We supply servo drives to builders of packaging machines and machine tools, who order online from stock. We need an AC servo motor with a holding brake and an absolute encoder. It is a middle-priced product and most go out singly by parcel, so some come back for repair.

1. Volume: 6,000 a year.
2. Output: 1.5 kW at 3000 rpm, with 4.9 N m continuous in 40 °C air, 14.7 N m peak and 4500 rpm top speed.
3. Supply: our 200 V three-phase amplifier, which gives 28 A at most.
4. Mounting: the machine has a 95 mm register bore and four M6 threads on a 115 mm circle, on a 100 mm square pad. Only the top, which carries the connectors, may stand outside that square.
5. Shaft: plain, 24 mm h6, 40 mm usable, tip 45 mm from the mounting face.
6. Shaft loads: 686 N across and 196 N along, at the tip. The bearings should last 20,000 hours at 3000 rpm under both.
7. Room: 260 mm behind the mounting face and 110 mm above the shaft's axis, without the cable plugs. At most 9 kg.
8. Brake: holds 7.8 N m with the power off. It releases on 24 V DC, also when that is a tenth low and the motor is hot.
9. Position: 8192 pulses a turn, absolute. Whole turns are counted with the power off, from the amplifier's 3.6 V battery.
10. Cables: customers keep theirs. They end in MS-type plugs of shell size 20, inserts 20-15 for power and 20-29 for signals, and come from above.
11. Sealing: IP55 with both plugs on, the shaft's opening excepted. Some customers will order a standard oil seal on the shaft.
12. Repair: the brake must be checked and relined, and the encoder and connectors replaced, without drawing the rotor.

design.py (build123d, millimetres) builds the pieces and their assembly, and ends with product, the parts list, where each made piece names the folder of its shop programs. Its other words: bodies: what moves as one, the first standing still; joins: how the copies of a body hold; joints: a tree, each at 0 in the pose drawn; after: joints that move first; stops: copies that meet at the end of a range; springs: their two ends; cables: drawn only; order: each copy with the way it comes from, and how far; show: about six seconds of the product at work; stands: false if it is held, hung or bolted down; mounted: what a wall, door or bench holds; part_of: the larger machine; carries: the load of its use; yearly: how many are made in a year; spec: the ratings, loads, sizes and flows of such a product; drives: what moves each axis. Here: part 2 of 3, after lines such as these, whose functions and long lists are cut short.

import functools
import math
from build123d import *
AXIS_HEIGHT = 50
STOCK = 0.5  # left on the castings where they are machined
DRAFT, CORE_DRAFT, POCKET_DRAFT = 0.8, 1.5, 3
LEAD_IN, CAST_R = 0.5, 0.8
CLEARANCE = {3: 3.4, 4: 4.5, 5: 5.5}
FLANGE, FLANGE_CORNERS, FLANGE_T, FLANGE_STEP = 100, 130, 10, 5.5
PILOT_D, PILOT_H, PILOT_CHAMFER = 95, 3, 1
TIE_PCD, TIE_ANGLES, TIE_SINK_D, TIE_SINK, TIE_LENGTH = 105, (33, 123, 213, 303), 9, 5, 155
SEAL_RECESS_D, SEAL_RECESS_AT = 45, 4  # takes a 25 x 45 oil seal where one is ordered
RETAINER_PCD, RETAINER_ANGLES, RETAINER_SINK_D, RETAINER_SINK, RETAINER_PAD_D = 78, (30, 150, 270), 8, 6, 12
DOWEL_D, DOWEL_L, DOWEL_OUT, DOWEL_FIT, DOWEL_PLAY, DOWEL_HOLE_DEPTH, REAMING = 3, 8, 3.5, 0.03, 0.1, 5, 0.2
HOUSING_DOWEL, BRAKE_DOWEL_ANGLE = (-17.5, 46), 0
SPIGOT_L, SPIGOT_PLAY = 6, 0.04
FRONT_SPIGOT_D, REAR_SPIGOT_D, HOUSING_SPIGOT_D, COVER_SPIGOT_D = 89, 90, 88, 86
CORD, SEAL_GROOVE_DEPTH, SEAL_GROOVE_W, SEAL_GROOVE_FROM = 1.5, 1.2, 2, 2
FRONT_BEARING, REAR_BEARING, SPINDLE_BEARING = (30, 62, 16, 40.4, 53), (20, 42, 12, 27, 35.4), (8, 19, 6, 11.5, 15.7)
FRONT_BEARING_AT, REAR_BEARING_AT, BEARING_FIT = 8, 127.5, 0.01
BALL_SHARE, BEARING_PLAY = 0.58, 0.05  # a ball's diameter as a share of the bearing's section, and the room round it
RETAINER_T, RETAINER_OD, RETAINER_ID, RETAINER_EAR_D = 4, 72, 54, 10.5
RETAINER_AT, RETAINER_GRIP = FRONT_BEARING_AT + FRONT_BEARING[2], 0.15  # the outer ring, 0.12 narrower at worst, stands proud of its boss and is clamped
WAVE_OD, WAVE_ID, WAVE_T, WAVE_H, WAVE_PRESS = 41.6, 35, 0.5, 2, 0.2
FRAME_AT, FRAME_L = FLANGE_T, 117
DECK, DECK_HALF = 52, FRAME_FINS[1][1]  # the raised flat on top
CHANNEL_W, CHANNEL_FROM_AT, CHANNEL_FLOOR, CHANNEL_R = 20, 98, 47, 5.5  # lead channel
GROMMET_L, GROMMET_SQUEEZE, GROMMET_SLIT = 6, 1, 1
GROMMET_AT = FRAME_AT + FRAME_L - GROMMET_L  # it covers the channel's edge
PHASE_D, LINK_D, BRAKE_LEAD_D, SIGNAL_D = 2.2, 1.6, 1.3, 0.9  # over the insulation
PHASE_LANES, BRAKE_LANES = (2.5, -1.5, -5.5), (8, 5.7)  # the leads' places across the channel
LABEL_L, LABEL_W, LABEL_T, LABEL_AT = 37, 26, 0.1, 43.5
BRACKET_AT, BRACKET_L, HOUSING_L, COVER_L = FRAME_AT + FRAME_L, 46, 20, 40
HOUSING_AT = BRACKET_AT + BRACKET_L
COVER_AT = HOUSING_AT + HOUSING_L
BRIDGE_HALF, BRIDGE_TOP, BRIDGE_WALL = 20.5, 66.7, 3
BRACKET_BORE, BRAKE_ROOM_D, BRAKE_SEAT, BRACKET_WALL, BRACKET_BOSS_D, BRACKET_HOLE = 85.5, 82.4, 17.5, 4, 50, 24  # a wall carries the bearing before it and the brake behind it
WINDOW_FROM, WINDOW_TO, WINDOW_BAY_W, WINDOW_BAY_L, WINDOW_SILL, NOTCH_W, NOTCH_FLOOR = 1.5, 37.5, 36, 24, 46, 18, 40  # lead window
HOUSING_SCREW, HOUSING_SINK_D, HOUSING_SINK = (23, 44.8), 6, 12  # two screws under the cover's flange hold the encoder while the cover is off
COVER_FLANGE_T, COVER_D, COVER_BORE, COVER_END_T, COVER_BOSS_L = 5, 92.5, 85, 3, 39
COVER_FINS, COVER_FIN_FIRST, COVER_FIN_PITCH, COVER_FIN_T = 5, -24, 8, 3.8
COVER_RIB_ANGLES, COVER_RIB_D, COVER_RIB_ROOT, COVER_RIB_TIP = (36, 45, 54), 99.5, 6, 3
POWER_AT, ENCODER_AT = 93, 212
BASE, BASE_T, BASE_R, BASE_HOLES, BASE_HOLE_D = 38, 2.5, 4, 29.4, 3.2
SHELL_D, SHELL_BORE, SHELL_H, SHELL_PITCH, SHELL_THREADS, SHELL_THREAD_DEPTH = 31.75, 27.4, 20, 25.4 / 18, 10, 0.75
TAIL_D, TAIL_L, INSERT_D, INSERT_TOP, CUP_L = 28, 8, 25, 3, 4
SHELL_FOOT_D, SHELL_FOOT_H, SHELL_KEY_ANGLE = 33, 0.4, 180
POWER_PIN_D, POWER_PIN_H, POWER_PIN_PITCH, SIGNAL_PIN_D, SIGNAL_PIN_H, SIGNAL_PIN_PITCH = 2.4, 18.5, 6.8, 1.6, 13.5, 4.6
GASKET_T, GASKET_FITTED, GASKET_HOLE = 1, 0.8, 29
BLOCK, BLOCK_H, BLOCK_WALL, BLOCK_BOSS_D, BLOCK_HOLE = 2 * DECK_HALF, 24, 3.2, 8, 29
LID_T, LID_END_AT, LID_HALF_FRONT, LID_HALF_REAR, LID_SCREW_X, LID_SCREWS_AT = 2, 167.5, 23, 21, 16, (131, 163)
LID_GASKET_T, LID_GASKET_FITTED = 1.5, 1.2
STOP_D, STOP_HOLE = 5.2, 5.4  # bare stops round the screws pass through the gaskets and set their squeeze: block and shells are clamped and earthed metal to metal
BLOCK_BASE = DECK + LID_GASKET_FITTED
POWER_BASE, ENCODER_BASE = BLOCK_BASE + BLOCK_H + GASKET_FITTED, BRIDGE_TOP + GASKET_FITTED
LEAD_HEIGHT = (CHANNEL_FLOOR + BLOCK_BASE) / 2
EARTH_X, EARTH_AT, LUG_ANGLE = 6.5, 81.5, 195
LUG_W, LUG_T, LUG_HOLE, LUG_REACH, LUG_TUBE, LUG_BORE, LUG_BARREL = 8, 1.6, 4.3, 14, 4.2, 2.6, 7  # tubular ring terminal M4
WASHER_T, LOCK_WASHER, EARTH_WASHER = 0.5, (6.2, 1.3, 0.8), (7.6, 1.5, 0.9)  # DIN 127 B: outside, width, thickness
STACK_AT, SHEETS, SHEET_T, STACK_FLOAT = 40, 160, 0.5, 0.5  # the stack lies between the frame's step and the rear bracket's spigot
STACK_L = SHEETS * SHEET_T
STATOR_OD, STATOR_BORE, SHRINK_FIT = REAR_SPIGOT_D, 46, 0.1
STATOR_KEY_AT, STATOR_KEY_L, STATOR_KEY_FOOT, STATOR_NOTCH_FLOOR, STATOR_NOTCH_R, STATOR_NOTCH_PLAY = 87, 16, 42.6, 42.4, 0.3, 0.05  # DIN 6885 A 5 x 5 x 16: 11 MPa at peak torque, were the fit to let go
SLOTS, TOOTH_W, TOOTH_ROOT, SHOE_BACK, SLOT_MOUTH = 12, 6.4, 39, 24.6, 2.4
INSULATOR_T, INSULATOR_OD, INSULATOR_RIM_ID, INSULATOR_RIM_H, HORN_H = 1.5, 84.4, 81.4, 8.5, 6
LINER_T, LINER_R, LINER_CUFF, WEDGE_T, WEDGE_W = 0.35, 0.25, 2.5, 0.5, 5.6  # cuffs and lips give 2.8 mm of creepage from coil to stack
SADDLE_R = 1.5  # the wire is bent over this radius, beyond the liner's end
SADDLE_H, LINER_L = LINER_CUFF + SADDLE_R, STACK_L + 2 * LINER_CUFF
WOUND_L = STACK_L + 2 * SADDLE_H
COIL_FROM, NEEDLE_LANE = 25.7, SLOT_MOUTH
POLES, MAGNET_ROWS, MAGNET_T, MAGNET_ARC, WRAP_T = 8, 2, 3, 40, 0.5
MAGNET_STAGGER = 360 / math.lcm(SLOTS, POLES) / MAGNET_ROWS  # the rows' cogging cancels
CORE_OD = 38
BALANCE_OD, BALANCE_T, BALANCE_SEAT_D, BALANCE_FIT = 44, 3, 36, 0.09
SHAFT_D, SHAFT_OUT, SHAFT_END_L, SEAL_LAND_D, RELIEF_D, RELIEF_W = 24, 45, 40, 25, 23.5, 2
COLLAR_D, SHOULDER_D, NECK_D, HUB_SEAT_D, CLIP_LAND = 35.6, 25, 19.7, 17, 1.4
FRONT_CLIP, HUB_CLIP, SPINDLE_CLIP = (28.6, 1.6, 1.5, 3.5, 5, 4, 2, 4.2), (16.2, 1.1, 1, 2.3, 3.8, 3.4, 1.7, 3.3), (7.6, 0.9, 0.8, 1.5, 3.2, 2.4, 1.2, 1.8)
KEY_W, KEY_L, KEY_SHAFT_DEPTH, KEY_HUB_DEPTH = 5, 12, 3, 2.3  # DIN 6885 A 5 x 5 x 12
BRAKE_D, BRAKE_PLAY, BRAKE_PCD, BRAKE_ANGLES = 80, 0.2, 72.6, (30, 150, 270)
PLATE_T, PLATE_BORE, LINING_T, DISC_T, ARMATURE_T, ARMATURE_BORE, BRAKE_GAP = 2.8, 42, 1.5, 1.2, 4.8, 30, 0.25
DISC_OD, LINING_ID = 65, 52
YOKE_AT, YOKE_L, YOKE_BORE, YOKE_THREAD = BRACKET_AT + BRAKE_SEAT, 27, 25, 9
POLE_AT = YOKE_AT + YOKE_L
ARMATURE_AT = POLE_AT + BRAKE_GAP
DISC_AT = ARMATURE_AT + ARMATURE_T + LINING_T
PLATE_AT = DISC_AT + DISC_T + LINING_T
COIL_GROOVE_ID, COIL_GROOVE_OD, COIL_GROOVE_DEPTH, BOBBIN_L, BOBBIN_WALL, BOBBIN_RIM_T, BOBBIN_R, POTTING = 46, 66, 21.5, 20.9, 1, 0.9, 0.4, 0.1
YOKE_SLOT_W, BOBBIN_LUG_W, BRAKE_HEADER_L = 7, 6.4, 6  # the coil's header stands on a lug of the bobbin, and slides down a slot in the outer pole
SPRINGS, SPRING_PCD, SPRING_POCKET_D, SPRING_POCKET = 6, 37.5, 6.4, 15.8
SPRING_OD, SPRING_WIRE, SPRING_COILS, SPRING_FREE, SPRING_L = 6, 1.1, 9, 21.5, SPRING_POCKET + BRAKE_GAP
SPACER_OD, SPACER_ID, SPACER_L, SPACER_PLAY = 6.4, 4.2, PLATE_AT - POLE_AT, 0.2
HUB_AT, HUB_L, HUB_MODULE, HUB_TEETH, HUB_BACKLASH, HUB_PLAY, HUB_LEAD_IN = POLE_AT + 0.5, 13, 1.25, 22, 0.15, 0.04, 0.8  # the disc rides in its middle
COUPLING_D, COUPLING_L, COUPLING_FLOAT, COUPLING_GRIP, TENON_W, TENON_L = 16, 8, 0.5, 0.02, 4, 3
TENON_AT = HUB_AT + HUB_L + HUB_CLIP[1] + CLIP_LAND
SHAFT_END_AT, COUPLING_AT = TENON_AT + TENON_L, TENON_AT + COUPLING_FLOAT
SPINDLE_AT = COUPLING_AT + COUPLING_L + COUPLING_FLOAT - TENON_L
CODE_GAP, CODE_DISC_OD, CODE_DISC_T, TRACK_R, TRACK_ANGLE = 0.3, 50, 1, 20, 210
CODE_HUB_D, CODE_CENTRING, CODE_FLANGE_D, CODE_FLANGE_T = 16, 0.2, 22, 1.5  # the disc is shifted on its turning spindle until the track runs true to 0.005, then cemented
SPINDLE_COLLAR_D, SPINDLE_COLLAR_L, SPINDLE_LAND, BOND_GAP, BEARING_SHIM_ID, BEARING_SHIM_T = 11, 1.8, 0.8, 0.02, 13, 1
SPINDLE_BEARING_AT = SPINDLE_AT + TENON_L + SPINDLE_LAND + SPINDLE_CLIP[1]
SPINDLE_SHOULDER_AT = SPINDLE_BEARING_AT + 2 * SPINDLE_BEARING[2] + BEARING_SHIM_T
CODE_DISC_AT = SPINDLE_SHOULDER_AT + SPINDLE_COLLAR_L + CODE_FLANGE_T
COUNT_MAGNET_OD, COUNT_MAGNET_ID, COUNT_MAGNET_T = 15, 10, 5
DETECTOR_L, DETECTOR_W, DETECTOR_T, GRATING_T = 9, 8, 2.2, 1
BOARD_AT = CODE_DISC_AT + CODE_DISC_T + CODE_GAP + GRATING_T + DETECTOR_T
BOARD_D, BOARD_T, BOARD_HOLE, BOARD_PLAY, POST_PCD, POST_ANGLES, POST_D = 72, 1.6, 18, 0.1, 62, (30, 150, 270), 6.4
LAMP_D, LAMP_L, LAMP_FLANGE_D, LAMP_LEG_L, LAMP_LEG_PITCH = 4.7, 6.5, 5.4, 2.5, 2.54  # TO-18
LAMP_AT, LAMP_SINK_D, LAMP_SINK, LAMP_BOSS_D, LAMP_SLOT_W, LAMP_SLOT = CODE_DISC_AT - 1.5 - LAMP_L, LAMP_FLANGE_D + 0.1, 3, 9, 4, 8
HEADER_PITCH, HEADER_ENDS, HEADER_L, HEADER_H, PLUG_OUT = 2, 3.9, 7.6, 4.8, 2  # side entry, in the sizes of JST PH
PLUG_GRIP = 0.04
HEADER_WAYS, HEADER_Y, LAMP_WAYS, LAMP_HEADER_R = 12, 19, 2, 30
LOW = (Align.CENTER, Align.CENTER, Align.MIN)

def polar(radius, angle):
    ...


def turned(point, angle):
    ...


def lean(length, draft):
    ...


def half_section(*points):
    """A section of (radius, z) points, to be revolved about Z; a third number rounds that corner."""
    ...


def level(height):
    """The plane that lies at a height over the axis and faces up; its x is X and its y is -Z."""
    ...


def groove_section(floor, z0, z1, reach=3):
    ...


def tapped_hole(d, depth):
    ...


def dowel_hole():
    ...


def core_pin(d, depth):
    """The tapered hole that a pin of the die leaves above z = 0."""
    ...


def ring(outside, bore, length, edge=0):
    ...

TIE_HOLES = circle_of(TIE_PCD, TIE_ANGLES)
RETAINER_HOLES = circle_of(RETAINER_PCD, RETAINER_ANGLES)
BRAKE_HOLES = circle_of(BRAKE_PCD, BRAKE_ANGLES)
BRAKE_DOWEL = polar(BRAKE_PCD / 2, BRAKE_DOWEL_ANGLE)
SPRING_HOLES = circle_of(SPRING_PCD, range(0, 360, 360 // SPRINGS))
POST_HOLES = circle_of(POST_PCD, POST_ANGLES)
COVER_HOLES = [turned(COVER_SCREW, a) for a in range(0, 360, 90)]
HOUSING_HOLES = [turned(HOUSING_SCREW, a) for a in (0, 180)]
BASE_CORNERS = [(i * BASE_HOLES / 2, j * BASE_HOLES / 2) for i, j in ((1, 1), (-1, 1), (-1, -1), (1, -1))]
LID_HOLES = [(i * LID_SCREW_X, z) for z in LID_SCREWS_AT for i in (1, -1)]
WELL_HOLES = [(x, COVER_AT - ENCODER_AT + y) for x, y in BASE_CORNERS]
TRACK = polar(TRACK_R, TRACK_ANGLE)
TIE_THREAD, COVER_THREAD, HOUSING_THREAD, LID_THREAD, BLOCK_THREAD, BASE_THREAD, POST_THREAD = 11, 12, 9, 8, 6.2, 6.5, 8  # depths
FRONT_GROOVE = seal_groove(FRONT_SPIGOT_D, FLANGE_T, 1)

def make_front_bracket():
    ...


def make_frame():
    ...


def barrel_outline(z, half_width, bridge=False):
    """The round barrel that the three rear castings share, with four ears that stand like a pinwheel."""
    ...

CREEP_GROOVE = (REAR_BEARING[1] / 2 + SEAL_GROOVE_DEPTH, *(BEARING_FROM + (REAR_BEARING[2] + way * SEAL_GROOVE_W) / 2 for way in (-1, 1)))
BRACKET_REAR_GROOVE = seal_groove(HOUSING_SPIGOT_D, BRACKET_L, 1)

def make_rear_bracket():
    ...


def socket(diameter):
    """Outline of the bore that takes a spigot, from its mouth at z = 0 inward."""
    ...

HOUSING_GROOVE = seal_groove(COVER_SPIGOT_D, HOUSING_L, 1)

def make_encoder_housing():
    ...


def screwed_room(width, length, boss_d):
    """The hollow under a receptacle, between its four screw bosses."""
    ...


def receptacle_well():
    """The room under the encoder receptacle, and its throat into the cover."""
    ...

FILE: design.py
def cover_rib():
    """One of the low ribs between the cover's boss and its fins, lying on +X."""
    with BuildPart() as rib:
        for z, less in ((COVER_FLANGE_T, 0), (COVER_L, lean(COVER_L - COVER_FLANGE_T, DRAFT))):
            root, tip, wide, narrow = COVER_D / 2 - 2, COVER_RIB_D / 2 - less, COVER_RIB_ROOT / 2 - less, COVER_RIB_TIP / 2 - less
            with BuildSketch(Plane.XY.offset(z)) as section:
                Polygon((root, -wide), (tip, -narrow), (tip, narrow), (root, wide), align=None)
                fillet(section.vertices().group_by(Axis.X)[-1], 0.8)
        loft(ruled=True)
    return rib.part


@functools.cache
def encoder_cover_casting():
    face, fins = -STOCK, COVER_L - COVER_FLANGE_T
    with BuildPart() as casting:
        extrude(barrel_outline(face, FLANGE / 2), amount=COVER_FLANGE_T - face, taper=CORE_DRAFT)
        with BuildSketch(Plane.XY.offset(face)):  # boss of the receptacle
            RectangleRounded(2 * BRIDGE_HALF, BRIDGE_TOP + 2 * STOCK, 2, align=(Align.CENTER, Align.MIN))
        extrude(amount=COVER_BOSS_L - face, taper=DRAFT)
        with Locations((0, BRIDGE_TOP, COVER_L / 2)):  # a slide forms its top
            Box(2 * BRIDGE_HALF + 2, 2, COVER_L + 2, align=(Align.CENTER, Align.MIN, Align.CENTER), mode=Mode.SUBTRACT)
        with Locations(level(BRIDGE_TOP)), Locations(*WELL_HOLES):  # stops
            add(core_pin(STOP_D, GASKET_FITTED))
        for z, less in ((COVER_FLANGE_T, 0), (COVER_L, lean(fins, DRAFT))):
            with BuildSketch(Plane.XY.offset(z)) as finned:
                Circle(COVER_D / 2 - less)
                with PolarLocations(0, 3, 180, 270):  # fins at both sides and, underneath
                    with Locations(*[(FLANGE / 2 - 0.15 - less, COVER_FIN_FIRST + k * COVER_FIN_PITCH) for k in range(COVER_FINS)]):
                        Rectangle(14, COVER_FIN_T - 2 * less, align=(Align.MAX, Align.CENTER))
                fillet(finned.vertices(), 1.2)
        loft(ruled=True)
        with Locations(*[Rot(0, 0, a + turn) for a in COVER_RIB_ANGLES for turn in range(0, 360, 90)]):
            add(cover_rib())
        bore, floor = COVER_BORE / 2, COVER_L - COVER_END_T
        corner = bore - lean(floor, CORE_DRAFT)
        revolve(half_section((0, face), (bore, face), (corner, floor, 2 * CAST_R), (0, floor)), Axis.Z, mode=Mode.SUBTRACT)
        add(receptacle_well(), mode=Mode.SUBTRACT)
    return casting.part


def make_encoder_cover():
    far = BRIDGE_TOP + 5
    with BuildPart() as cover:
        add(encoder_cover_casting())
        revolve(half_section((0, -1), (far, -1), (far, 0), *socket(COVER_SPIGOT_D), (0, SPIGOT_L + LEAD_IN)), Axis.Z, mode=Mode.SUBTRACT)
        with Locations(*COVER_HOLES):
            Hole(CLEARANCE[4] / 2)
        with Locations(level(ENCODER_BASE)), Locations(*WELL_HOLES):
            add(tapped_hole(3, BASE_THREAD), mode=Mode.SUBTRACT)
    return cover.part


# The block, its gaskets and the receptacles are drawn with Z up, round the receptacle's axis, and with -Y rearward.
BLOCK_LID_HOLES = [(x, POWER_AT - z) for x, z in LID_HOLES]


def lid_outline():
    neck, end, half = POWER_AT - BRACKET_AT, POWER_AT - LID_END_AT, BLOCK / 2
    side = [(half, half, 1), (half, neck, 0.8), (LID_HALF_FRONT, neck, 1.8), (LID_HALF_REAR, end, 1.5)]
    corners = side[::-1] + [(-x, y, r) for x, y, r in side]
    with BuildSketch() as outline:
        with BuildLine():
            FilletPolyline(*[c[:2] for c in corners], radius=[c[2] for c in corners], close=True)
        make_face()
    return outline.sketch


@functools.cache
def connector_block_casting():
    with BuildPart() as casting:
        extrude(lid_outline(), amount=LID_T, taper=CORE_DRAFT)
        with BuildSketch():
            RectangleRounded(BLOCK, BLOCK, 1)
        extrude(amount=BLOCK_H, taper=CORE_DRAFT)
        fillet(casting.edges().group_by(Axis.Z)[-1], 0.3)
        with Locations(*[Location((x, y, 0), (180, 0, 0)) for x, y in BASE_CORNERS + BLOCK_LID_HOLES]):  # stops
            add(core_pin(STOP_D, LID_GASKET_FITTED))
        with Locations(*[(x, y, BLOCK_H) for x, y in BASE_CORNERS]):
            add(core_pin(STOP_D, GASKET_FITTED))
        extrude(screwed_room(BLOCK - 2 * BLOCK_WALL, BLOCK - 2 * BLOCK_WALL, BLOCK_BOSS_D), amount=BLOCK_H - BLOCK_WALL, taper=CORE_DRAFT, mode=Mode.SUBTRACT)
        with Locations((0, 0, BLOCK_H - BLOCK_WALL)):
            Cone(BLOCK_HOLE / 2, BLOCK_HOLE / 2 + lean(BLOCK_WALL, POCKET_DRAFT), BLOCK_WALL, align=LOW, mode=Mode.SUBTRACT)
    return casting.part


def make_connector_block():
    with BuildPart() as block:
        add(connector_block_casting())
        with Locations(*BASE_CORNERS, *BLOCK_LID_HOLES):
            Hole(CLEARANCE[3] / 2)
    return block.part


def make_lid_gasket():
    with BuildPart() as gasket:
        with BuildSketch():
            add(lid_outline())
            add(screwed_room(BASE_HOLES - 1, BASE_HOLES + 3, BLOCK_BOSS_D + 0.8), mode=Mode.SUBTRACT)
            with Locations((0, 0)):
                RectangleRounded(CHANNEL_W, BRACKET_AT + WINDOW_TO - POWER_AT, 3, align=(Align.CENTER, Align.MAX), mode=Mode.SUBTRACT)
            with Locations(*BASE_CORNERS, *BLOCK_LID_HOLES):
                Circle(STOP_HOLE / 2, mode=Mode.SUBTRACT)
        extrude(amount=LID_GASKET_T)
    return gasket.part


def make_receptacle_gasket():
    with BuildPart() as gasket:
        with BuildSketch():
            RectangleRounded(BASE, BASE, BASE_R)
            Circle(GASKET_HOLE / 2, mode=Mode.SUBTRACT)
            with Locations(*BASE_CORNERS):
                Circle(STOP_HOLE / 2, mode=Mode.SUBTRACT)
        extrude(amount=GASKET_T)
    return gasket.part


def make_lead_grommet():
    """Squeezed between the channel's floor and the lead cover, it holds the leads off the edges and takes their pull; they are laid in through slits."""
    with BuildPart() as grommet:
        with BuildSketch():
            RectangleRounded(CHANNEL_W, BLOCK_BASE - CHANNEL_FLOOR + GROMMET_SQUEEZE, LEAD_IN)
            for lanes, d in ((PHASE_LANES, PHASE_D), (BRAKE_LANES, BRAKE_LEAD_D)):
                with Locations(*[(x, 0) for x in lanes]):
                    Circle(d / 2, mode=Mode.SUBTRACT)
                    Rectangle(GROMMET_SLIT, GROMMET_L, align=(Align.CENTER, Align.MIN), mode=Mode.SUBTRACT)
        extrude(amount=GROMMET_L)
    return grommet.part


def make_label():
    with BuildPart() as label:
        with BuildSketch():
            RectangleRounded(LABEL_W, LABEL_L, 2)
        extrude(amount=LABEL_T)
    return label.part


# ---------------------------------------------------------------- stator

def slot_wall(inset=0):
    """One wall of the slot that lies on +X, from the shoe's back to the slot's middle, moved inward by inset."""
    half, flank, root = 180 / SLOTS, TOOTH_W / 2 + inset, TOOTH_ROOT - inset
    start = (SHOE_BACK + inset - flank * math.sin(math.radians(half))) / math.cos(math.radians(half))
    return [turned((start, flank), -half), turned((root, flank), -half), (root / math.cos(math.radians(half)), 0)]


def both_walls(wall):
    return wall + [(x, -y) for x, y in wall[-2::-1]]


SLOT_OUTLINE = both_walls([(STATOR_BORE / 2 - 1, -SLOT_MOUTH / 2), (SHOE_BACK, -SLOT_MOUTH / 2), *slot_wall()])
SLOT_ANGLES = [(k + 0.5) * 360 / SLOTS for k in range(SLOTS)]
TOOTH_ANGLES = [k * 360 / SLOTS for k in range(SLOTS)]


def slotted_ring(outside, bore):
    with BuildSketch() as sheet:
        Circle(outside / 2)
        Circle(bore / 2, mode=Mode.SUBTRACT)
        with PolarLocations(0, SLOTS, SLOT_ANGLES[0]):
            Polygon(*SLOT_OUTLINE, align=None, mode=Mode.SUBTRACT)
    return sheet.sketch


def make_stator_lamination():
    with BuildPart() as lamination:
        with BuildSketch():
            add(slotted_ring(STATOR_OD + SHRINK_FIT, STATOR_BORE))
            with Locations((0, STATOR_NOTCH_FLOOR)):  # lines the sheets up, and takes the frame's key
                RectangleRounded(KEY_W + STATOR_NOTCH_PLAY, KEY_W, STATOR_NOTCH_R, align=(Align.CENTER, Align.MIN), mode=Mode.SUBTRACT)
        extrude(amount=SHEET_T)
    return lamination.part


def saddle():
    """The rounded back over which one tooth's coil is wound, lying on +X."""
    with BuildPart() as part:
        with BuildSketch(Plane.YZ.offset(SHOE_BACK + 0.2)) as section:
            Rectangle(TOOTH_W, SADDLE_H, align=(Align.CENTER, Align.MIN))
            fillet(section.vertices().group_by(Axis.Y)[-1], SADDLE_R)
        extrude(amount=INSULATOR_RIM_ID / 2 - SHOE_BACK + 0.3)
    return part.part


def make_end_insulator():
    with BuildPart() as insulator:
        extrude(slotted_ring(INSULATOR_OD, STATOR_BORE + 0.4), amount=INSULATOR_T)
        top, slope = INSULATOR_T + INSULATOR_RIM_H, lean(INSULATOR_RIM_H, 1)
        revolve(half_section((INSULATOR_RIM_ID / 2, INSULATOR_T), (INSULATOR_OD / 2, INSULATOR_T), (INSULATOR_OD / 2 - slope, top), (INSULATOR_RIM_ID / 2 + slope, top)), Axis.Z)
        with BuildSketch(Plane.XY.offset(INSULATOR_T)):  # a horn on each tooth keeps the turns out of the bore
            with PolarLocations(SHOE_BACK, SLOTS):
                RectangleRounded(INSULATOR_T, TOOTH_W - 0.6, 0.5)
        extrude(amount=HORN_H, taper=1)
        with PolarLocations(0, SLOTS):
            add(saddle())
        with BuildSketch():  # the saddles are cored from the stack's side
            with PolarLocations((COIL_FROM + INSULATOR_RIM_ID / 2) / 2, SLOTS):
                SlotOverall(INSULATOR_RIM_ID / 2 - COIL_FROM - 1, TOOTH_W - 2 * INSULATOR_T)
        extrude(amount=SADDLE_H - INSULATOR_T, taper=POCKET_DRAFT, mode=Mode.SUBTRACT)
    return insulator.part


def make_slot_liner():
    """It lines the slot up to its mouth, and stands out of the stack at both ends."""
    outer, inner = (both_walls([(SHOE_BACK + inset, -SLOT_MOUTH / 2), *slot_wall(inset)]) for inset in (0, LINER_T))
    with BuildPart() as liner:
        with BuildSketch():
            with BuildLine():
                FilletPolyline(*outer, *inner[::-1], radius=[0, *[LINER_R + LINER_T] * 5, 0, 0, *[LINER_R] * 5, 0], close=True)
            make_face()
        extrude(amount=LINER_L)
    return liner.part


def make_slot_wedge():
    """A tee: its head overlaps the liner's lips, and its blade stands in the needle's lane between the two phases of a slot."""
    foot, apex = SHOE_BACK + LINER_T, slot_wall(LINER_T)[-1][0]
    with BuildPart() as wedge:
        with BuildSketch():
            with Locations((foot, 0)):
                Rectangle(WEDGE_T, WEDGE_W, align=(Align.MIN, Align.CENTER))
                Rectangle(apex - foot - 0.1, WEDGE_T, align=(Align.MIN, Align.CENTER))
        extrude(amount=WOUND_L)
    return wedge.part


def coil_build(radius):
    """Thickness of the winding at a distance from the axis, where it fills the slot up to the needle's lane."""
    return lean(radius, 180 / SLOTS) - NEEDLE_LANE / 2 / math.cos(math.pi / SLOTS) - TOOTH_W / 2 - LINER_T


def make_coil():
    core = TOOTH_W + 2 * LINER_T
    with BuildPart() as coil:
        for radius in (COIL_FROM, TOOTH_ROOT - LINER_T - LINER_R):
            with BuildSketch(Plane.YZ.offset(radius)):
                RectangleRounded(core + 2 * coil_build(radius), WOUND_L + 2 * coil_build(radius), SADDLE_R + coil_build(radius))
        loft()
        with BuildSketch(Plane.YZ):
            RectangleRounded(core, WOUND_L, SADDLE_R)
        extrude(amount=STATOR_OD / 2, mode=Mode.SUBTRACT)
    return coil.part


# ---------------------------------------------------------------- rotor

# Diameter and rear end of each step, from the shaft's tip
SHAFT_STEPS = [(SHAFT_D - 0.01, SHAFT_END_L - SHAFT_OUT), (SEAL_LAND_D, SEAL_RECESS_AT), (FRONT_BEARING[0] + BEARING_FIT, RETAINER_AT), (COLLAR_D, STACK_AT - BALANCE_T), (BALANCE_SEAT_D, STACK_AT),
               (CORE_OD, STACK_AT + STACK_L), (BALANCE_SEAT_D, STACK_AT + STACK_L + BALANCE_T), (SHOULDER_D, REAR_BEARING_AT), (REAR_BEARING[0] + BEARING_FIT, REAR_BEARING_AT + REAR_BEARING[2] + LEAD_IN),
               (NECK_D, HUB_AT), (HUB_SEAT_D - HUB_PLAY, SHAFT_END_AT)]
SHAFT_GROOVES = [(RELIEF_D / 2, SHAFT_END_L - SHAFT_OUT - RELIEF_W, SHAFT_END_L - SHAFT_OUT), (FRONT_CLIP[0] / 2, FRONT_BEARING_AT - FRONT_CLIP[1], FRONT_BEARING_AT),
                 (HUB_CLIP[0] / 2, HUB_AT + HUB_L, HUB_AT + HUB_L + HUB_CLIP[1])]
SHAFT_EDGE, KEY_AT = 0.3, HUB_AT + HUB_L / 2


def shaft_outline(steps=SHAFT_STEPS, start=-SHAFT_OUT):
    """(radius, z) from the tip to the rear end, with every outer corner broken."""
    points = []
    for k, (d, end) in enumerate(steps):
        r, before, after = d / 2, steps[k - 1][0] / 2 if k else 0, steps[k + 1][0] / 2 if k < len(steps) - 1 else 0
        rise, fall = min(SHAFT_EDGE if k else LEAD_IN, r - before), min(SHAFT_EDGE, r - after)
        points += [(r - rise, start), (r, start + rise)] if rise > 0 else [(r, start)]
        points += [(r, end - fall), (r - fall, end)] if fall > 0 else [(r, end)]
        start = end
    return [p for p, last in zip(points, [(0, 0), *points]) if math.dist(p, last) > 1e-6]


def tenon_flats(z, angle):
    """What is milled off a shaft's end to leave the coupling's tenon."""
    with BuildSketch(Plane.XY.offset(z)) as flats:
        Rectangle(NECK_D, NECK_D)
        Rectangle(TENON_W, NECK_D, rotation=angle, mode=Mode.SUBTRACT)
    return flats.sketch


def make_shaft():
    with BuildPart() as shaft:
        revolve(half_section((0, -SHAFT_OUT), *shaft_outline(), (0, SHAFT_END_AT)), Axis.Z)
        for groove in SHAFT_GROOVES:
            revolve(groove_section(*groove), Axis.Z, mode=Mode.SUBTRACT)
        with BuildSketch(level(HUB_SEAT_D / 2 - KEY_SHAFT_DEPTH)):
            with Locations((0, -KEY_AT)):
                SlotOverall(KEY_L, KEY_W, rotation=90)
        extrude(amount=KEY_W, mode=Mode.SUBTRACT)
        extrude(tenon_flats(TENON_AT, 0), amount=TENON_L, mode=Mode.SUBTRACT)
    return shaft.part


def make_balance_ring():
    return ring(BALANCE_OD, BALANCE_SEAT_D - BALANCE_FIT, BALANCE_T, SHAFT_EDGE)


def make_magnet():
    inner, length = CORE_OD / 2 + BOND_GAP, STACK_L / MAGNET_ROWS
    with BuildPart() as magnet:
        revolve(half_section((inner, 0), (CORE_OD / 2 + MAGNET_T, 0), (CORE_OD / 2 + MAGNET_T, length), (inner, length)), Axis.Z, MAGNET_ARC)
    return magnet.part


def make_magnet_wrap():
    return ring(CORE_OD + 2 * (MAGNET_T + WRAP_T), CORE_OD + 2 * MAGNET_T, STACK_L)


def make_bearing_retainer():
    with BuildPart() as retainer:
        with BuildSketch() as plate:
            Circle(RETAINER_OD / 2)
            with Locations(*RETAINER_HOLES):
                Circle(RETAINER_EAR_D / 2)
            fillet(plate.vertices(), RETAINER_T)
            Circle(RETAINER_ID / 2, mode=Mode.SUBTRACT)
        extrude(amount=RETAINER_T)
        with Locations(*RETAINER_HOLES):
            Hole(2)
    return retainer.part


# ---------------------------------------------------------------- brake

def spline_outline(thicker, outside, root):
    """Straight-flanked teeth of 30 degrees on the hub's pitch circle, as a list of corners."""
    pitch, points = HUB_MODULE * HUB_TEETH / 2, []
    half = lambda r: math.degrees((math.pi * HUB_MODULE / 4 + thicker / 2 - lean(r - pitch, 30)) / r)
    for k in range(HUB_TEETH):
        points += [polar(r, k * 360 / HUB_TEETH + way * half(r)) for r, way in ((root, -1), (outside, -1), (outside, 1), (root, 1))]
    return points


HUB_PITCH_R = HUB_MODULE * HUB_TEETH / 2
HUB_TIP_R, HUB_ROOT_R = HUB_PITCH_R + 0.5 * HUB_MODULE, HUB_PITCH_R - 0.7 * HUB_MODULE
HUB_OUTLINE = spline_outline(-HUB_BACKLASH, HUB_TIP_R, HUB_ROOT_R)
DISC_BORE = spline_outline(0, HUB_PITCH_R + 0.65 * HUB_MODULE, HUB_PITCH_R - 0.5 * HUB_MODULE)


def hub_bore():
    with BuildSketch() as bore:
        Circle(HUB_SEAT_D / 2)
        Rectangle(KEY_W + 0.02, HUB_SEAT_D / 2 + KEY_HUB_DEPTH, align=(Align.CENTER, Align.MIN))
    return bore.sketch


def make_brake_hub():
    with BuildPart() as hub:
        with BuildSketch():
            Polygon(*HUB_OUTLINE, align=None)
            add(hub_bore(), mode=Mode.SUBTRACT)
        extrude(amount=HUB_L)
        revolve(half_section((0, 0), (HUB_SEAT_D / 2 + LEAD_IN, 0), (HUB_SEAT_D / 2 - 1, LEAD_IN + 1), (0, LEAD_IN + 1)), Axis.Z, mode=Mode.SUBTRACT)
        revolve(half_section((HUB_TIP_R - 0.3 - HUB_LEAD_IN, HUB_L), (HUB_TIP_R - 0.3, HUB_L - HUB_LEAD_IN), (HUB_TIP_R + 1, HUB_L - HUB_LEAD_IN), (HUB_TIP_R + 1, HUB_L)), Axis.Z, mode=Mode.SUBTRACT)  # leads the disc on
    return hub.part


def make_brake_disc():
    with BuildPart() as disc:
        with BuildSketch():
            Circle(DISC_OD / 2)
            Polygon(*DISC_BORE, align=None, mode=Mode.SUBTRACT)
        extrude(amount=DISC_T)
    return disc.part


def make_brake_lining():
    return ring(DISC_OD, LINING_ID, LINING_T)


def make_brake_plate():
    with BuildPart() as plate:
        Cylinder(BRAKE_D / 2, PLATE_T, align=LOW)
        Hole(PLATE_BORE / 2)
        with Locations(*BRAKE_HOLES):
            Hole(CLEARANCE[4] / 2)
    return plate.part


def make_brake_armature():
    with BuildPart() as armature:
        with BuildSketch() as plate:
            Circle(BRAKE_D / 2)
            for angle in BRAKE_ANGLES:  # notches that slide on the spacers and take the torque
                with Locations(polar(BRAKE_PCD / 2 + SPACER_OD, angle)):
                    SlotCenterToCenter(2 * SPACER_OD, SPACER_OD + SPACER_PLAY, rotation=angle, mode=Mode.SUBTRACT)
            fillet(plate.vertices(), 1)
            Circle(ARMATURE_BORE / 2, mode=Mode.SUBTRACT)
        extrude(amount=ARMATURE_T)
    return armature.part


GROOVE_FLOOR = YOKE_L - COIL_GROOVE_DEPTH


def make_brake_magnet_body():
    with BuildPart() as yoke:
        add(ring(BRAKE_D, YOKE_BORE, YOKE_L, LEAD_IN))
        with BuildSketch(Plane.XY.offset(GROOVE_FLOOR)):
            Circle(COIL_GROOVE_OD / 2)
            Rectangle(YOKE_SLOT_W, BRAKE_D, align=(Align.CENTER, Align.MIN))
            Circle(COIL_GROOVE_ID / 2, mode=Mode.SUBTRACT)
        extrude(amount=COIL_GROOVE_DEPTH, mode=Mode.SUBTRACT)
        with Locations(*[(x, y, YOKE_L - SPRING_POCKET) for x, y in SPRING_HOLES]):
            Cylinder(SPRING_POCKET_D / 2, SPRING_POCKET, align=LOW, mode=Mode.SUBTRACT)
        with Locations(*[Location((x, y, 0), (180, 0, 0)) for x, y in BRAKE_HOLES], *[(x, y, YOKE_L) for x, y in BRAKE_HOLES]):
            add(tapped_hole(4, YOKE_THREAD), mode=Mode.SUBTRACT)
        with Locations(Location((*BRAKE_DOWEL, 0), (180, 0, 0))):
            add(dowel_hole(), mode=Mode.SUBTRACT)
    return yoke.part


BOBBIN_ID, BOBBIN_OD = COIL_GROOVE_ID + 2 * POTTING, COIL_GROOVE_OD - 2 * POTTING
BOBBIN_LUG_END = BOBBIN_OD / 2 + BRAKE_HEADER_L


def make_brake_bobbin():
    bore, rim, mouth = BOBBIN_ID / 2, BOBBIN_OD / 2, BOBBIN_ID / 2 + lean(BOBBIN_L / 2, DRAFT)
    with BuildPart() as bobbin:
        revolve(half_section((bore, BOBBIN_L / 2), (mouth, 0), (rim, 0), (rim, BOBBIN_RIM_T), (bore + BOBBIN_WALL, BOBBIN_WALL, BOBBIN_R), (bore + BOBBIN_WALL, BOBBIN_L - BOBBIN_WALL, BOBBIN_R),
                             (rim, BOBBIN_L - BOBBIN_RIM_T), (rim, BOBBIN_L), (mouth, BOBBIN_L)), Axis.Z)
        with BuildSketch():  # the header's lug
            Rectangle(BOBBIN_LUG_W, BOBBIN_LUG_END, align=(Align.CENTER, Align.MIN))
            Circle(rim - 1, mode=Mode.SUBTRACT)
        extrude(amount=BOBBIN_WALL)
    return bobbin.part


def make_brake_coil():
    return ring(BOBBIN_OD - 0.6, BOBBIN_ID + 2 * BOBBIN_WALL, BOBBIN_L - 2 * BOBBIN_WALL, BOBBIN_R)


def make_brake_spacer():
    return ring(SPACER_OD, SPACER_ID, SPACER_L)


def make_brake_spring():
    return ring(SPRING_OD, SPRING_OD - 2 * SPRING_WIRE, SPRING_L)


# ---------------------------------------------------------------- encoder

# Diameter and rear end of each step: journal, collar, flange, the disc's seat, the magnet's seat
SPINDLE_STEPS = [(d, end - SPINDLE_AT) for d, end in ((SPINDLE_BEARING[0] - BOND_GAP, SPINDLE_SHOULDER_AT), (SPINDLE_COLLAR_D, CODE_DISC_AT - CODE_FLANGE_T), (CODE_FLANGE_D, CODE_DISC_AT),
                                                      (CODE_HUB_D, BOARD_AT), (COUNT_MAGNET_ID - 0.1, BOARD_AT + COUNT_MAGNET_T))]
SPINDLE_L, SPINDLE_OUTLINE = SPINDLE_STEPS[-1][1], shaft_outline(SPINDLE_STEPS, 0)
SPINDLE_GROOVE = (SPINDLE_CLIP[0] / 2, TENON_L + SPINDLE_LAND, SPINDLE_BEARING_AT - SPINDLE_AT)


def make_encoder_spindle():
    with BuildPart() as spindle:
        revolve(half_section((0, 0), *SPINDLE_OUTLINE, (0, SPINDLE_L)), Axis.Z)
        revolve(groove_section(*SPINDLE_GROOVE), Axis.Z, mode=Mode.SUBTRACT)
        extrude(tenon_flats(0, 90), amount=TENON_L, mode=Mode.SUBTRACT)
    return spindle.part


def make_coupling_disc():
    with BuildPart() as disc:
        Cylinder(COUPLING_D / 2, COUPLING_L, align=LOW)
        for place in (Location(), Location((0, 0, COUPLING_L), (180, 0, 90))):
            with BuildSketch(Plane(place * Plane.XZ.location)):  # a slot that grips its tenon without backlash, with a lead-in
                half = (TENON_W - COUPLING_GRIP) / 2
                side = [(half + LEAD_IN, 0), (half, LEAD_IN), (half, TENON_L)]
                Polygon(*side, *[(-x, y) for x, y in side[::-1]], align=None)
            extrude(amount=COUPLING_D, both=True, mode=Mode.SUBTRACT)
    return disc.part


def make_code_disc():
    return ring(CODE_DISC_OD, CODE_HUB_D + CODE_CENTRING, CODE_DISC_T)


def make_encoder_board():
    with BuildPart() as board:
        Cylinder(BOARD_D / 2, BOARD_T, align=LOW)
        Hole(BOARD_HOLE / 2)
        with Locations(*POST_HOLES):
            Hole(BASE_HOLE_D / 2)
    return board.part


def slab(length, width, thickness):
    with BuildPart() as part:
        Box(length, width, thickness, align=LOW)
    return part.part


def make_lamp():
    with BuildPart() as lamp:
        Cylinder(LAMP_D / 2, LAMP_L, align=LOW)
        fillet(lamp.edges().sort_by(Axis.Z)[-1], 0.4 * LAMP_D)
        Cylinder(LAMP_FLANGE_D / 2, 0.7, align=LOW)
        with Locations(*[(way * LAMP_LEG_PITCH / 2, 0, -LAMP_LEG_L) for way in (1, -1)]):
            Cylinder(0.22, LAMP_LEG_L, align=LOW)
    return lamp.part


def header_width(ways):
    return (ways - 1) * HEADER_PITCH + HEADER_ENDS


def make_header(ways, length=HEADER_L):
    with BuildPart() as header:
        Box(header_width(ways), length, HEADER_H, align=LOW)
        with Locations((0, 1.5, 0.5)):
            Box(header_width(ways) - 1, length, HEADER_H - 1, align=LOW, mode=Mode.SUBTRACT)
        with Locations((0, 3, 1)):  # keyway
            Box(min(4, ways), length, HEADER_H, align=LOW, mode=Mode.SUBTRACT)
    return header.part


def make_plug(ways, length=HEADER_L):
    with BuildPart() as plug:
        with Locations((0, (1.5 + PLUG_OUT) / 2, 0.5)):
            Box(header_width(ways) - 1 + PLUG_GRIP, length - 1.5 + PLUG_OUT, HEADER_H - 1, align=LOW)
        with Locations((0, (3 + PLUG_OUT) / 2, 1)):  # key
            Box(min(4, ways) - 0.2, length - 3 + PLUG_OUT, HEADER_H - 1, align=LOW)
    return plug.part

# ---------------------------------------------------------------- receptacles and standard parts

# Insert 20-15: seen on the pins, A to F run clockwise from the key, with G in the middle
POWER_PINS = dict(zip("ABCDEFG", [polar(POWER_PIN_PITCH, SHELL_KEY_ANGLE - 30 - 60 * k) for k in range(6)] + [(0, 0)]))
SIGNAL_PINS = [polar(2 * SIGNAL_PIN_PITCH, SHELL_KEY_ANGLE - (k + 0.5) * 360 / 11) for k in range(11)] + [polar(SIGNAL_PIN_PITCH, 72 * k) for k in range(5)] + [(0, 0)]


def make_receptacle_shell():
    crest, root, first = SHELL_D / 2, SHELL_D / 2 - SHELL_THREAD_DEPTH, BASE_T + 2
    threads = [(r, first + (k + f) * SHELL_PITCH) for k in range(SHELL_THREADS) for r, f in ((root, 0), (crest, 0.38), (crest, 0.5), (root, 0.88))]
    foot = [(SHELL_FOOT_D / 2, 0), (SHELL_FOOT_D / 2, BASE_T), (SHELL_FOOT_D / 2 - SHELL_FOOT_H, BASE_T + SHELL_FOOT_H), (root, BASE_T + SHELL_FOOT_H)]
    with BuildPart() as shell:
        with BuildSketch():
            RectangleRounded(BASE, BASE, BASE_R)
            Circle(INSERT_D / 2, mode=Mode.SUBTRACT)
            with Locations(*BASE_CORNERS):
                Circle(BASE_HOLE_D / 2, mode=Mode.SUBTRACT)
        extrude(amount=BASE_T)
        revolve(half_section((INSERT_D / 2, -TAIL_L), (TAIL_D / 2, -TAIL_L), (TAIL_D / 2, 0), *foot, *threads, (root, SHELL_H - 0.4), (root - 0.4, SHELL_H), (SHELL_BORE / 2 + 0.3, SHELL_H), (SHELL_BORE / 2, SHELL_H - 0.3),
                             (SHELL_BORE / 2, INSERT_TOP), (INSERT_D / 2, INSERT_TOP)), Axis.Z)
        with Locations((*polar(SHELL_BORE / 2, SHELL_KEY_ANGLE), INSERT_TOP)):  # polarising key
            Box(2.2, 2, SHELL_H - INSERT_TOP - 0.5, align=LOW)
    return shell.part


def make_insert(pins, pin_d):
    with BuildPart() as insert:
        with Locations((0, 0, -TAIL_L)):
            Cylinder(INSERT_D / 2, TAIL_L + INSERT_TOP, align=LOW)
        with Locations(*pins):
            Hole(pin_d / 2)
    return insert.part


def make_pin(d, height):
    with BuildPart() as pin:
        with Locations((0, 0, -TAIL_L)):
            Cylinder(d / 2, TAIL_L + height, align=LOW)
        fillet(pin.edges().sort_by(Axis.Z)[-1], 0.45 * d)
        with Locations((0, 0, -TAIL_L - CUP_L)):  # solder cup
            Cylinder(d / 2 + 0.5, CUP_L, align=LOW)
    return pin.part


def make_earth_lug():
    with BuildPart() as lug:
        with BuildSketch():
            Circle(LUG_W / 2)
            Rectangle(LUG_W / 2, LUG_W, align=(Align.MIN, Align.CENTER))
            Circle(LUG_HOLE / 2, mode=Mode.SUBTRACT)
        extrude(amount=LUG_T)
        for x, wide, high, radius in ((LUG_W / 2, LUG_W, LUG_T, 0.3), (LUG_REACH - LUG_BARREL, LUG_TUBE, LUG_TUBE, 2)):
            with BuildSketch(Plane.YZ.offset(x)):
                RectangleRounded(wide, high, radius, align=(Align.CENTER, Align.MIN))
        loft()
        with BuildSketch(Plane.YZ.offset(LUG_REACH)):
            with Locations((0, LUG_TUBE / 2)):
                Circle(LUG_TUBE / 2)
                Circle(LUG_BORE / 2, mode=Mode.SUBTRACT)
        extrude(amount=-LUG_BARREL)
    return lug.part


def ball_row(bore, outside, width, play=0):
    with BuildPart() as row:
        with Locations((0, 0, width / 2)):
            Torus((bore + outside) / 4, BALL_SHARE * (outside - bore) / 4 + play)
    return row.part


def make_inner_ring(bore, outside, width, shoulder, lip):
    with BuildPart() as inner:
        revolve(half_section((bore / 2 + 0.6, 0), (shoulder / 2, 0), (shoulder / 2, width), (bore / 2 + 0.6, width), (bore / 2, width - 0.6), (bore / 2, 0.6)), Axis.Z)
        add(ball_row(bore, outside, width, BEARING_PLAY), mode=Mode.SUBTRACT)
    return inner.part


def make_outer_ring(bore, outside, width, shoulder, lip):
    r, seal = outside / 2, shoulder / 2 + BEARING_PLAY
    with BuildPart() as outer:
        revolve(half_section((seal, 0.3), (lip / 2, 0.3), (lip / 2, 0), (r - 0.6, 0), (r, 0.6), (r, width - 0.6), (r - 0.6, width), (lip / 2, width), (lip / 2, width - 0.3), (seal, width - 0.3)), Axis.Z)
        add(ball_row(bore, outside, width))
    return outer.part


def make_wave_washer():
    wave = (WAVE_H + WAVE_PRESS - WAVE_T) / 2
    rims = [Edge.make_spline([(*polar(d / 2, a), wave + wave * math.cos(math.radians(3 * a))) for a in range(0, 360, 10)], periodic=True) for d in (WAVE_ID, WAVE_OD)]
    with BuildPart() as washer:
        extrude(Face.make_surface_from_curves(*rims), amount=WAVE_T, dir=(0, 0, 1))
    return washer.part


def make_circlip(groove, slot, thickness, back, lug, lug_w, eye, gap):
    inner, across = groove / 2, (gap + lug_w) / 2
    with BuildPart() as clip:
        with BuildSketch() as flat:
            with Locations((0, 0.2 * back)):
                Circle(inner + 0.8 * back)
            with Locations((-across, -0.6 * inner), (across, -0.6 * inner)):
                Rectangle(lug_w, inner + lug, align=(Align.CENTER, Align.MAX))
            Circle(inner + lug, mode=Mode.INTERSECT)
            Circle(inner, mode=Mode.SUBTRACT)
            Rectangle(gap, inner + 2 * lug, align=(Align.CENTER, Align.MAX), mode=Mode.SUBTRACT)
            fillet(flat.vertices(), 0.15 * back)
            down = math.sqrt((inner + lug - eye) ** 2 - across**2)
            with Locations((-across, -down), (across, -down)):
                Circle(eye / 2, mode=Mode.SUBTRACT)
        extrude(amount=thickness)
    return clip.part


def make_key(length):
    with BuildPart() as key:
        with BuildSketch():
            SlotOverall(length, KEY_W)
        extrude(amount=KEY_W)
        chamfer(key.edges().filter_by(Plane.XY), 0.3)
    return key.part


def make_o_ring(bore_d):
    """As it lies in its groove, squeezed between a bore and what is in it."""
    with BuildPart() as seal:
        Torus((bore_d - SEAL_GROOVE_DEPTH) / 2, CORD / 2)
    return seal.part


def make_cap_screw(d, length):
    head, key = {3: (5.5, 2.5), 4: (7, 3), 5: (8.5, 4)}[d]
    with BuildPart() as screw:
        revolve(half_section((0, -length), (0.38 * d, -length), (d / 2, 0.12 * d - length), (d / 2, 0), (head / 2, 0), (head / 2, 0.9 * d), (head / 2 - 0.1 * d, d), (0, d)), Axis.Z)
        with BuildSketch(Plane.XY.offset(d)):
            RegularPolygon(key / 2, 6, major_radius=False)
        extrude(amount=-0.55 * d, mode=Mode.SUBTRACT)
    return screw.part


def make_pan_screw(d, length):
    head, high = {3: (5.6, 2.4), 4: (8, 3.1)}[d]
    with BuildPart() as screw:
        Cylinder(head / 2, high, align=LOW)
        fillet(screw.edges().sort_by(Axis.Z)[-1], 0.55 * high)
        revolve(half_section((0, -length), (0.38 * d, -length), (d / 2, 0.12 * d - length), (d / 2, 0), (0, 0)), Axis.Z)
        with BuildSketch(Plane.XY.offset(high)):
            Rectangle(d, d / 4)
            Rectangle(d / 4, d)
        extrude(amount=-0.6 * high, mode=Mode.SUBTRACT)
    return screw.part


def make_lock_washer(outside, width, thickness):
    with BuildPart() as washer:
        add(ring(outside, outside - 2 * width, thickness))
        with Locations(Location((outside / 2, 0, thickness / 2), (30, 0, 0))):
            Box(outside / 2, 0.25, 4 * thickness, mode=Mode.SUBTRACT)
    return washer.part


def make_dowel():
    with BuildPart() as dowel:
        Cylinder(DOWEL_D / 2, DOWEL_L, align=LOW)
        chamfer(dowel.edges().filter_by(GeomType.CIRCLE), DOWEL_D / 10)
    return dowel.part


# ---------------------------------------------------------------- assembly

MOTOR = Plane(origin=(0, 0, AXIS_HEIGHT), x_dir=(-1, 0, 0), z_dir=(0, 1, 0)).location
FORWARD = Rot(180, 0, 0)


def at(z, place=(0, 0), angle=0):
    """A place on a cross-section of the motor, with Z rearward."""
    return MOTOR * Pos(*place, z) * Rot(0, 0, angle)


def on_top(z, height, place=(0, 0)):
    """A place over the axis, with Z upward and -Y rearward."""
    return at(z) * level(height).location * Pos(*place)


def seal_at(start, groove):
    return at(start + (groove[1] + groove[2]) / 2)


BOBBIN_AT, SPINDLE_BEARINGS_AT = YOKE_AT + GROOVE_FLOOR, (SPINDLE_BEARING_AT, SPINDLE_SHOULDER_AT - SPINDLE_BEARING[2])
BRAKE_PLUG_SEAT = at(BOBBIN_AT + BOBBIN_WALL, (0, BOBBIN_LUG_END - BRAKE_HEADER_L / 2))
POWER_SEAT, ENCODER_SEAT = on_top(POWER_AT, POWER_BASE), on_top(ENCODER_AT, ENCODER_BASE)
LID_TOP, POWER_TOP = BLOCK_BASE + LID_T, POWER_BASE + BASE_T
HARNESS_SEAT, LAMP_PLUG_SEAT = at(BOARD_AT + BOARD_T, (0, HEADER_Y)), at(BOARD_AT + BOARD_T, polar(LAMP_HEADER_R, TRACK_ANGLE), TRACK_ANGLE - 90)
MAGNET_PLACES = [(STACK_AT + row * STACK_L / MAGNET_ROWS, k * 360 / POLES + row * MAGNET_STAGGER) for k in range(POLES) for row in range(MAGNET_ROWS)]  # north and south in turn

if __name__ == "__main__":
    stator_lamination, insulator, liner, wedge, coil = make_stator_lamination(), make_end_insulator(), make_slot_liner(), make_slot_wedge(), make_coil()
    spindle_inner, spindle_outer = make_inner_ring(*SPINDLE_BEARING), make_outer_ring(*SPINDLE_BEARING)
    magnet, balance_ring, lining, spacer, spring = make_magnet(), make_balance_ring(), make_brake_lining(), make_brake_spacer(), make_brake_spring()
    shell, gasket, power_pin, signal_pin = make_receptacle_shell(), make_receptacle_gasket(), make_pin(POWER_PIN_D, POWER_PIN_H), make_pin(SIGNAL_PIN_D, SIGNAL_PIN_H)
    tie_bolt, retainer_screw, brake_screw, yoke_screw, housing_screw, cover_screw = (make_cap_screw(*size) for size in ((5, TIE_LENGTH), (4, 25), (4, 20), (4, 10), (3, 16), (4, 35)))
    long_screw, lid_screw, short_screw, washer, lock_washer = make_pan_screw(3, 35), make_pan_screw(3, 10), make_pan_screw(3, 8), ring(6, 3.2, WASHER_T), make_lock_washer(*LOCK_WASHER)
    assembly = Compound(children=[
        at(0) * make_front_bracket(),  # Front bracket-1
        at(FRAME_AT) * make_frame(),  # Frame-1
        at(BRACKET_AT) * make_rear_bracket(),  # Rear bracket-1
        at(HOUSING_AT) * make_encoder_housing(),  # Encoder housing-1
        at(COVER_AT) * make_encoder_cover(),  # Encoder cover-1
        on_top(POWER_AT, BLOCK_BASE) * make_connector_block(),  # Connector block-1
        on_top(POWER_AT, (DECK + BLOCK_BASE - LID_GASKET_T) / 2) * make_lid_gasket(),  # Lid gasket-1
        at(GROMMET_AT, (0, LEAD_HEIGHT)) * make_lead_grommet(),  # Lead grommet-1
        on_top(STATOR_KEY_AT, STATOR_KEY_FOOT) * Rot(0, 0, 90) * make_key(STATOR_KEY_L),  # Stator key-1
        at(HOUSING_AT + DOWEL_OUT - DOWEL_L, HOUSING_DOWEL) * make_dowel(),  # Housing dowel-1
        at(YOKE_AT + DOWEL_OUT - DOWEL_L, BRAKE_DOWEL) * make_dowel(),  # Brake dowel-1
        on_top(LABEL_AT, DECK) * make_label(),  # Rating label-1
        seal_at(0, FRONT_GROOVE) * make_o_ring(FRONT_SPIGOT_D),  # O-ring 86-1
        seal_at(BRACKET_AT, BRACKET_REAR_GROOVE) * make_o_ring(HOUSING_SPIGOT_D),  # O-ring 85-1
        seal_at(BRACKET_AT, CREEP_GROOVE) * make_o_ring(2 * CREEP_GROOVE[0]),  # O-ring 42-1
        seal_at(HOUSING_AT, HOUSING_GROOVE) * make_o_ring(COVER_SPIGOT_D),  # O-ring 83-1
        *[at(TIE_SINK, p) * FORWARD * tie_bolt for p in TIE_HOLES],  # Tie bolt
        *[at(COVER_AT - HOUSING_SINK, p) * housing_screw for p in HOUSING_HOLES],  # Housing screw
        *[at(COVER_AT + COVER_FLANGE_T, p) * cover_screw for p in COVER_HOLES],  # Cover screw
        *[at(STACK_AT + k * SHEET_T) * stator_lamination for k in range(SHEETS)],  # Stator lamination
        at(STACK_AT) * FORWARD * insulator,  # End insulator-1
        at(STACK_AT + STACK_L) * insulator,  # End insulator-2
        *[at(STACK_AT - LINER_CUFF, angle=a) * liner for a in SLOT_ANGLES],  # Slot liner
        *[at(STACK_AT - SADDLE_H, angle=a) * wedge for a in SLOT_ANGLES],  # Slot wedge
        *[at(STACK_AT + STACK_L / 2, angle=a) * coil for a in TOOTH_ANGLES],  # Coil
        at(0) * make_shaft(),  # Shaft-1
        *[at(z) * balance_ring for z in (STACK_AT - BALANCE_T, STACK_AT + STACK_L)],  # Balance ring
        *[at(z, angle=a) * magnet for z, a in MAGNET_PLACES],  # Magnet
        at(STACK_AT) * make_magnet_wrap(),  # Magnet wrap-1
        at(FRONT_BEARING_AT) * make_inner_ring(*FRONT_BEARING),  # Front bearing inner ring-1
        at(FRONT_BEARING_AT) * make_outer_ring(*FRONT_BEARING),  # Front bearing outer ring-1
        at(FRONT_BEARING_AT - FRONT_CLIP[2]) * make_circlip(*FRONT_CLIP),  # Bearing circlip-1
        at(RETAINER_AT) * make_bearing_retainer(),  # Bearing retainer-1
        *[at(RETAINER_SINK - PILOT_H, p) * FORWARD * retainer_screw for p in RETAINER_HOLES],  # Retainer screw
        at(REAR_BEARING_AT) * make_inner_ring(*REAR_BEARING),  # Rear bearing inner ring-1
        at(REAR_BEARING_AT) * make_outer_ring(*REAR_BEARING),  # Rear bearing outer ring-1
        at(REAR_BEARING_AT + REAR_BEARING[2] - WAVE_PRESS / 2) * make_wave_washer(),  # Wave washer-1
        on_top(KEY_AT, HUB_SEAT_D / 2 - KEY_SHAFT_DEPTH) * Rot(0, 0, 90) * make_key(KEY_L),  # Key-1
        at(HUB_AT) * make_brake_hub(),  # Brake hub-1
        at(HUB_AT + HUB_L) * make_circlip(*HUB_CLIP),  # Hub circlip-1
        at(DISC_AT) * make_brake_disc(),  # Brake disc-1
        *[at(z) * lining for z in (DISC_AT - LINING_T, DISC_AT + DISC_T)],  # Brake lining
        at(PLATE_AT) * make_brake_plate(),  # Brake plate-1
        at(ARMATURE_AT) * make_brake_armature(),  # Brake armature-1
        at(YOKE_AT) * make_brake_magnet_body(),  # Brake magnet body-1
        at(BOBBIN_AT) * make_brake_bobbin(),  # Brake bobbin-1
        at(BOBBIN_AT + BOBBIN_WALL) * make_brake_coil(),  # Brake coil-1
        BRAKE_PLUG_SEAT * make_header(2, BRAKE_HEADER_L),  # Brake header-1
        BRAKE_PLUG_SEAT * make_plug(2, BRAKE_HEADER_L),  # Brake plug-1
        *[at(POLE_AT, p) * spacer for p in BRAKE_HOLES],  # Brake spacer
        *[at(POLE_AT - SPRING_POCKET, p) * spring for p in SPRING_HOLES],  # Brake spring
        *[at(PLATE_AT + PLATE_T, p) * brake_screw for p in BRAKE_HOLES],  # Brake screw
        *[at(YOKE_AT - BRACKET_WALL, p) * FORWARD * yoke_screw for p in BRAKE_HOLES],  # Yoke screw
        at(COUPLING_AT) * make_coupling_disc(),  # Coupling disc-1
        at(SPINDLE_AT) * make_encoder_spindle(),  # Encoder spindle-1
        *[at(z) * spindle_inner for z in SPINDLE_BEARINGS_AT],  # Spindle bearing inner ring
        *[at(z) * spindle_outer for z in SPINDLE_BEARINGS_AT],  # Spindle bearing outer ring
        at(SPINDLE_BEARING_AT + SPINDLE_BEARING[2]) * ring(SPINDLE_BEARING[1], BEARING_SHIM_ID, BEARING_SHIM_T),  # Bearing shim-1
        at(SPINDLE_BEARING_AT - SPINDLE_CLIP[2]) * make_circlip(*SPINDLE_CLIP),  # Spindle circlip-1
        at(CODE_DISC_AT) * make_code_disc(),  # Code disc-1
        at(BOARD_AT) * ring(COUNT_MAGNET_OD, COUNT_MAGNET_ID, COUNT_MAGNET_T, 0.25),  # Turn-count magnet-1
        at(LAMP_AT, TRACK, TRACK_ANGLE + 90) * make_lamp(),  # Encoder lamp-1
        at(BOARD_AT) * make_encoder_board(),  # Encoder board-1
        at(BOARD_AT - DETECTOR_T, TRACK, TRACK_ANGLE) * slab(DETECTOR_L, DETECTOR_W, DETECTOR_T),  # Detector-1
        at(BOARD_AT - DETECTOR_T - GRATING_T, TRACK, TRACK_ANGLE) * slab(DETECTOR_L, DETECTOR_W, GRATING_T),  # Grating-1
        HARNESS_SEAT * make_header(HEADER_WAYS),  # Board header-1
        HARNESS_SEAT * make_plug(HEADER_WAYS),  # Harness plug-1
        LAMP_PLUG_SEAT * make_header(LAMP_WAYS),  # Lamp header-1
        LAMP_PLUG_SEAT * make_plug(LAMP_WAYS),  # Lamp plug-1
        *[at(BOARD_AT + BOARD_T, p) * short_screw for p in POST_HOLES],  # Board screw
        on_top(EARTH_AT, DECK, (EARTH_X, 0)) * Rot(0, 0, LUG_ANGLE) * make_earth_lug(),  # Earth lug-1
        on_top(EARTH_AT, DECK + LUG_T, (EARTH_X, 0)) * make_lock_washer(*EARTH_WASHER),  # Earth washer-1
        on_top(EARTH_AT, DECK + LUG_T + EARTH_WASHER[2], (EARTH_X, 0)) * make_pan_screw(4, 8),  # Earth screw-1
        *[seat * Pos(0, 0, -(GASKET_T + GASKET_FITTED) / 2) * gasket for seat in (POWER_SEAT, ENCODER_SEAT)],  # Receptacle gasket
        POWER_SEAT * shell,  # Power receptacle shell-1
        POWER_SEAT * make_insert(POWER_PINS.values(), POWER_PIN_D),  # Power receptacle insert-1
        *[POWER_SEAT * Pos(*p) * power_pin for p in POWER_PINS.values()],  # Power pin
        ENCODER_SEAT * shell,  # Encoder receptacle shell-1
        ENCODER_SEAT * make_insert(SIGNAL_PINS, SIGNAL_PIN_D),  # Encoder receptacle insert-1
        *[ENCODER_SEAT * Pos(*p) * signal_pin for p in SIGNAL_PINS],  # Signal pin
        *[on_top(POWER_AT, POWER_TOP, p) * washer for p in BASE_CORNERS],  # Washer
        *[on_top(POWER_AT, LID_TOP, p) * washer for p in BLOCK_LID_HOLES],  # Washer
        *[on_top(POWER_AT, POWER_TOP + WASHER_T, p) * lock_washer for p in BASE_CORNERS],  # Lock washer
        *[on_top(POWER_AT, POWER_TOP + WASHER_T + LOCK_WASHER[2], p) * long_screw for p in BASE_CORNERS],  # Block screw
        *[on_top(POWER_AT, LID_TOP + WASHER_T, p) * lid_screw for p in BLOCK_LID_HOLES],  # Lid screw
        *[ENCODER_SEAT * Pos(*p, BASE_T) * short_screw for p in BASE_CORNERS],  # Receptacle screw
    ])


# ---------------------------------------------------------------- wiring


def spot(x, y, z):
    """A point of the motor's own frame in the product's."""
    return [round(-x, 2), round(z, 2), round(AXIS_HEIGHT + y, 2)]


def heading(x, y, z):
    size = math.hypot(x, y, z)
    return [round(v / size, 3) for v in (-x, z, y)]


def wire(d, colour, *way):
    return {"d": d, "finish": f"{colour} plastic", "through": [["stator", spot(*p), heading(*v)] for p, v in way]}


UP, AHEAD, BACK = (0, 1, 0), (0, 0, -1), (0, 0, 1)
POWER_CUPS, SIGNAL_CUPS = POWER_BASE - TAIL_L - CUP_L, ENCODER_BASE - TAIL_L - CUP_L
